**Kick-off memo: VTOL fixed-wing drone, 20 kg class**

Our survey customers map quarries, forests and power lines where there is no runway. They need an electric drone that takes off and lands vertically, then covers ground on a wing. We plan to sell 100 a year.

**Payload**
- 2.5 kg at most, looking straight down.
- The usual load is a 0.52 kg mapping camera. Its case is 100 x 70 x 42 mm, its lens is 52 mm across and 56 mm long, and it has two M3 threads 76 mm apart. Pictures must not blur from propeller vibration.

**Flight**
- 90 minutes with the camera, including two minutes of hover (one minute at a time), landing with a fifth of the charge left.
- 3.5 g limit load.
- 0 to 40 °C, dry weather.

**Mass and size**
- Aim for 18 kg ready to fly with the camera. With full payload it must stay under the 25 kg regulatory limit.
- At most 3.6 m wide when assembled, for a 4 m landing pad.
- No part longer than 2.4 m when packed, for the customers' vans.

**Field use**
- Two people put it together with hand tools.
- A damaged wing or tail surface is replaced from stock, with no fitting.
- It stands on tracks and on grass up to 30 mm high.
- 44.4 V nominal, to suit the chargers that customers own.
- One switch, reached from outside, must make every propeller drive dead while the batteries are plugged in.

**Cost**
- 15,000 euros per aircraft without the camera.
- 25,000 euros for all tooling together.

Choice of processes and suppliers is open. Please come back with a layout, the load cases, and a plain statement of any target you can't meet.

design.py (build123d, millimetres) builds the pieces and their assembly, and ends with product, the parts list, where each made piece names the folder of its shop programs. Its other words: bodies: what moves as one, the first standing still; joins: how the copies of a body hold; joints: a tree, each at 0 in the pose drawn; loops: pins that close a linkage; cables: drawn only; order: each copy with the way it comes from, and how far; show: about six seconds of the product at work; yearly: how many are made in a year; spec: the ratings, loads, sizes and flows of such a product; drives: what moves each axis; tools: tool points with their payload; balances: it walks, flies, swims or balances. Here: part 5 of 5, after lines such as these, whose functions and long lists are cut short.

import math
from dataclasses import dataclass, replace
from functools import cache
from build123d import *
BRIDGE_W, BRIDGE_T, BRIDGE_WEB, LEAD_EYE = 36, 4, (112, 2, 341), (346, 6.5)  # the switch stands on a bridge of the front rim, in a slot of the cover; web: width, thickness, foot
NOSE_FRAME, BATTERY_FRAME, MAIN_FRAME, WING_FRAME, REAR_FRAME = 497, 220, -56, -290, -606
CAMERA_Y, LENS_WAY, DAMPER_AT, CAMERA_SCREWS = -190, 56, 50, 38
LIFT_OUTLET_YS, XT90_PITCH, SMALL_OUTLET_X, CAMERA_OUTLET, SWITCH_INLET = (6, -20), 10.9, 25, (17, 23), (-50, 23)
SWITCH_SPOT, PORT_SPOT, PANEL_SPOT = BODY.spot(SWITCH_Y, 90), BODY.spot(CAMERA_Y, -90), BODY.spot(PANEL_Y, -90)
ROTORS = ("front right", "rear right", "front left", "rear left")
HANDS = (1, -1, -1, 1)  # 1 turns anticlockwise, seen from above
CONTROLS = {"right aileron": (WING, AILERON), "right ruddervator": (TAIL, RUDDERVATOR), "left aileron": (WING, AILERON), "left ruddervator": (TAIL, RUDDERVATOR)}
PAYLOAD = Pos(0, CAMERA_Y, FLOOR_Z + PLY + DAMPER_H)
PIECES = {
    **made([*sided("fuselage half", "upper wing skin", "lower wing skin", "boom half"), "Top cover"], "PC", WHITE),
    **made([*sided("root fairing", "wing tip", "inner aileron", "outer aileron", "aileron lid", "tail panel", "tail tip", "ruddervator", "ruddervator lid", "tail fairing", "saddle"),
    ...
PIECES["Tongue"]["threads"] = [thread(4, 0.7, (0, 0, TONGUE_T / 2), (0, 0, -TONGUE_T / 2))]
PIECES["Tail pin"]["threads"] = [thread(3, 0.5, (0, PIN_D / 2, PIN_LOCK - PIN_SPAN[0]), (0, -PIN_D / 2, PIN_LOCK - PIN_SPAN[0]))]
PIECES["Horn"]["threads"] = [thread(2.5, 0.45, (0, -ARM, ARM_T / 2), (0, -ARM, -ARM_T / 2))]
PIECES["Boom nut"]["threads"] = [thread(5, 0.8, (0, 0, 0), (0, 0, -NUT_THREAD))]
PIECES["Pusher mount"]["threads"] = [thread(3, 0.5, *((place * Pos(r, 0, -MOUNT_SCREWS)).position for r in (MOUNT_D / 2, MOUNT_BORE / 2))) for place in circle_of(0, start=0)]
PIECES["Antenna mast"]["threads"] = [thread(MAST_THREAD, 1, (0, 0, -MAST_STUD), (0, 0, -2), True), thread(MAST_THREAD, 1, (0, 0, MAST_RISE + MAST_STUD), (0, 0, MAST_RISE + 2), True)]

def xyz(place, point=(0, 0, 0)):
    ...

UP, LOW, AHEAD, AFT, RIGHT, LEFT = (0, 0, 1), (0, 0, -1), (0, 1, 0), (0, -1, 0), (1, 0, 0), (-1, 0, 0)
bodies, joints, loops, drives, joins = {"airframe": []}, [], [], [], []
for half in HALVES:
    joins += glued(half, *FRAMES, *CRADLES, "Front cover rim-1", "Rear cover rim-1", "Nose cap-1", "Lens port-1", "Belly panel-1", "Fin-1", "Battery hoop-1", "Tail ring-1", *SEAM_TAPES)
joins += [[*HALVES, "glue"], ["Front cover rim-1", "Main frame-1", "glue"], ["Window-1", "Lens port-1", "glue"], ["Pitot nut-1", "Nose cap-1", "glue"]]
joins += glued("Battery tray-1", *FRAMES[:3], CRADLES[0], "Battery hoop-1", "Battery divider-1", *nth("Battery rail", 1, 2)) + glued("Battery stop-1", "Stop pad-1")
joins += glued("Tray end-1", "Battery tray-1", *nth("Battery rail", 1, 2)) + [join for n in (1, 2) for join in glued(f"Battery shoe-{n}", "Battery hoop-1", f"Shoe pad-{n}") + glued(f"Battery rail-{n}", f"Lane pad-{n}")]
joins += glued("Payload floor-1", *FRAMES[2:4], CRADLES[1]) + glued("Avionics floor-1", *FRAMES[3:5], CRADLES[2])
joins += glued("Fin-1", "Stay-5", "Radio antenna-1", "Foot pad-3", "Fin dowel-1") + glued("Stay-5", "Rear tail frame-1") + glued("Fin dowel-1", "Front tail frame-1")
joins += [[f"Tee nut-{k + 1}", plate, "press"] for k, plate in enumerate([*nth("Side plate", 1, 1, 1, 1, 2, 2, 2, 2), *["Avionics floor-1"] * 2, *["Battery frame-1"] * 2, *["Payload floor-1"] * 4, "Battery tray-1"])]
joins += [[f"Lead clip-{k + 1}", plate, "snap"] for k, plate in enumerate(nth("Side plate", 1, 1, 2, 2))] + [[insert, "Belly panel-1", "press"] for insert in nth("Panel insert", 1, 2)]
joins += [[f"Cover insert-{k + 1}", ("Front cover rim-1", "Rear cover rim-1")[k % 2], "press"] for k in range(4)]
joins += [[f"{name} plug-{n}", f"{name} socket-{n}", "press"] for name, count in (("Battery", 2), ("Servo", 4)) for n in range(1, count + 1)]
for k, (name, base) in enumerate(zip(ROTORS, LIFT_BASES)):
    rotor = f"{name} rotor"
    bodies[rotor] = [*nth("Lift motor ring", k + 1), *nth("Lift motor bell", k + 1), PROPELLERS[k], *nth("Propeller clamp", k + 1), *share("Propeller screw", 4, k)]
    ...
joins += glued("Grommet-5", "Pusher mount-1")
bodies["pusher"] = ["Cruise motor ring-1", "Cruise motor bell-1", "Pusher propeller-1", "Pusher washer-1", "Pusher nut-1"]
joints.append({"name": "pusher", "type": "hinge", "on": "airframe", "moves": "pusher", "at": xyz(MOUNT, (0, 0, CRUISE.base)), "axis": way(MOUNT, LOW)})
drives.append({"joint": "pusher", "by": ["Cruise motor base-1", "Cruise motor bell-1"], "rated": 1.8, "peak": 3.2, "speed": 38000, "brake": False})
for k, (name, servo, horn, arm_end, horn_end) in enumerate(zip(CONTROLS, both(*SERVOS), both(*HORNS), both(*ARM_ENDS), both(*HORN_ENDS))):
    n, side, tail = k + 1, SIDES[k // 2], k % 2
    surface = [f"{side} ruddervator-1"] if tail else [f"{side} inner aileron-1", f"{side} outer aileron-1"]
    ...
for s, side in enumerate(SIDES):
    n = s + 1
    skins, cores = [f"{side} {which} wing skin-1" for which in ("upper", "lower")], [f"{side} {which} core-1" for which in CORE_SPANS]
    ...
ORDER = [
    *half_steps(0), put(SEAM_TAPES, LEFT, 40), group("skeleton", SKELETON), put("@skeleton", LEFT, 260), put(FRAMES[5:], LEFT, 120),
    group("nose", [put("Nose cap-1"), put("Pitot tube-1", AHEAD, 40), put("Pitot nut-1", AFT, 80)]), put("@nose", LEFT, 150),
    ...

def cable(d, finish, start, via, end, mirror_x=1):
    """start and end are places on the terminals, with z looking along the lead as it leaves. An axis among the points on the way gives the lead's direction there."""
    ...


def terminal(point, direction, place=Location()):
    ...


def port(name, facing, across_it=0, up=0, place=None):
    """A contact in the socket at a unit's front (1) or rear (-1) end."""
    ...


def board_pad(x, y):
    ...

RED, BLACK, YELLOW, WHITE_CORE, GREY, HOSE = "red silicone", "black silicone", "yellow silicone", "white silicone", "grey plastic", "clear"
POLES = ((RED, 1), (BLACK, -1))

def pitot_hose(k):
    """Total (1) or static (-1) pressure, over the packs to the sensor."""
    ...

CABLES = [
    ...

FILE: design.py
    cable(2.5, GREY, port("Compass", 1), [(-30, -620, 326), (-32, -620, 312), (-30, -596, 302), (-16, -470, 275)], port("Autopilot", -1, -11.5, 3)),
    cable(2.5, GREY, port("Radar", 1), [(12, -520, 196), (35, -516, 198), (42, -496, 208), (39, -474, 245), (20, -446, 269)], port("Autopilot", -1, 11.5, 3)),
    cable(3.5, GREY, terminal((6, CAMERA_Y - 35, 195), AFT), [(2, -252, 210), (0, -290, 250), (6, -312, 264)], port("Autopilot", 1, 6, -3)),
    *(cable(1.6, finish, board_pad(CAMERA_OUTLET[0] + 1.25 * pole, CAMERA_OUTLET[1]), [(CAMERA_OUTLET[0] + pole, -338, 231), (CAMERA_OUTLET[0] + pole, WING_FRAME, 226), (16 + pole, -252, 202)],
            terminal((16 + pole, CAMERA_Y - 35, 195), AFT)) for finish, pole in POLES),
    cable(2.5, GREY, terminal((1.5, 0, -14), LOW, SWITCH_SPOT), [Axis((1.5, -56, LEAD_EYE[0]), AFT), (1.5, -130, 340), (-2, -220, 312), (-1, WING_FRAME, 278)], port("Autopilot", 1, 0, 3)),
    cable(2.5, GREY, terminal((-1.5, 0, -14), LOW, SWITCH_SPOT), [Axis((-1.5, -56, LEAD_EYE[0]), AFT), (-3, -130, 340), (-20, -220, 300), (-36, WING_FRAME, 250), (-37, -325, 238), (-46, -345, 233)], board_pad(*SWITCH_INLET)),
    cable(2.5, GREY, port("Airspeed sensor", 1), [(-34, 208, 330), (-44, 180, 312), (-44, MAIN_FRAME, 288), (-30, -230, 278), (-8, WING_FRAME - 10, 272)],
          port("Autopilot", 1, -6, 3)),
    pitot_hose(1), pitot_hose(-1),
]


def spin(turns, pusher):
    return {**{f"{name} rotor": 360 * turns * hand for name, hand in zip(ROTORS, HANDS)}, "pusher": 360 * pusher}


def steer(*angles):
    return {f"{name} servo": angle for name, angle in zip(CONTROLS, angles)}


product = {
    "name": "Electric VTOL fixed-wing survey drone, 20 kg class",
    "yearly": 100,
    "pieces": PIECES,
    "bodies": bodies,
    "joins": joins,
    "joints": joints,
    "loops": loops,
    "drives": drives,
    "tools": [{"on": "Payload plate-1", "at": xyz(PAYLOAD), "payload_kg": 2.5}],
    "balances": True,
    "cables": CABLES,
    "order": ORDER,
    "show": [{"move": steer(-22, -28, 28, -28), "seconds": 0.8}, {"move": steer(28, 20, -22, 20), "seconds": 0.9},
             {"move": {**steer(0, 0, 0, 0), **spin(4, 0)}, "seconds": 1.6, "steady": True}, {"move": spin(8, 4), "seconds": 1.4, "steady": True},
             {"move": {**steer(-15, 12, 15, -12), **spin(8, 9)}, "seconds": 1.3, "steady": True}],
    "spec": {"size": [3200, None, None], "grams": 18000, "volts": 44.4},
}
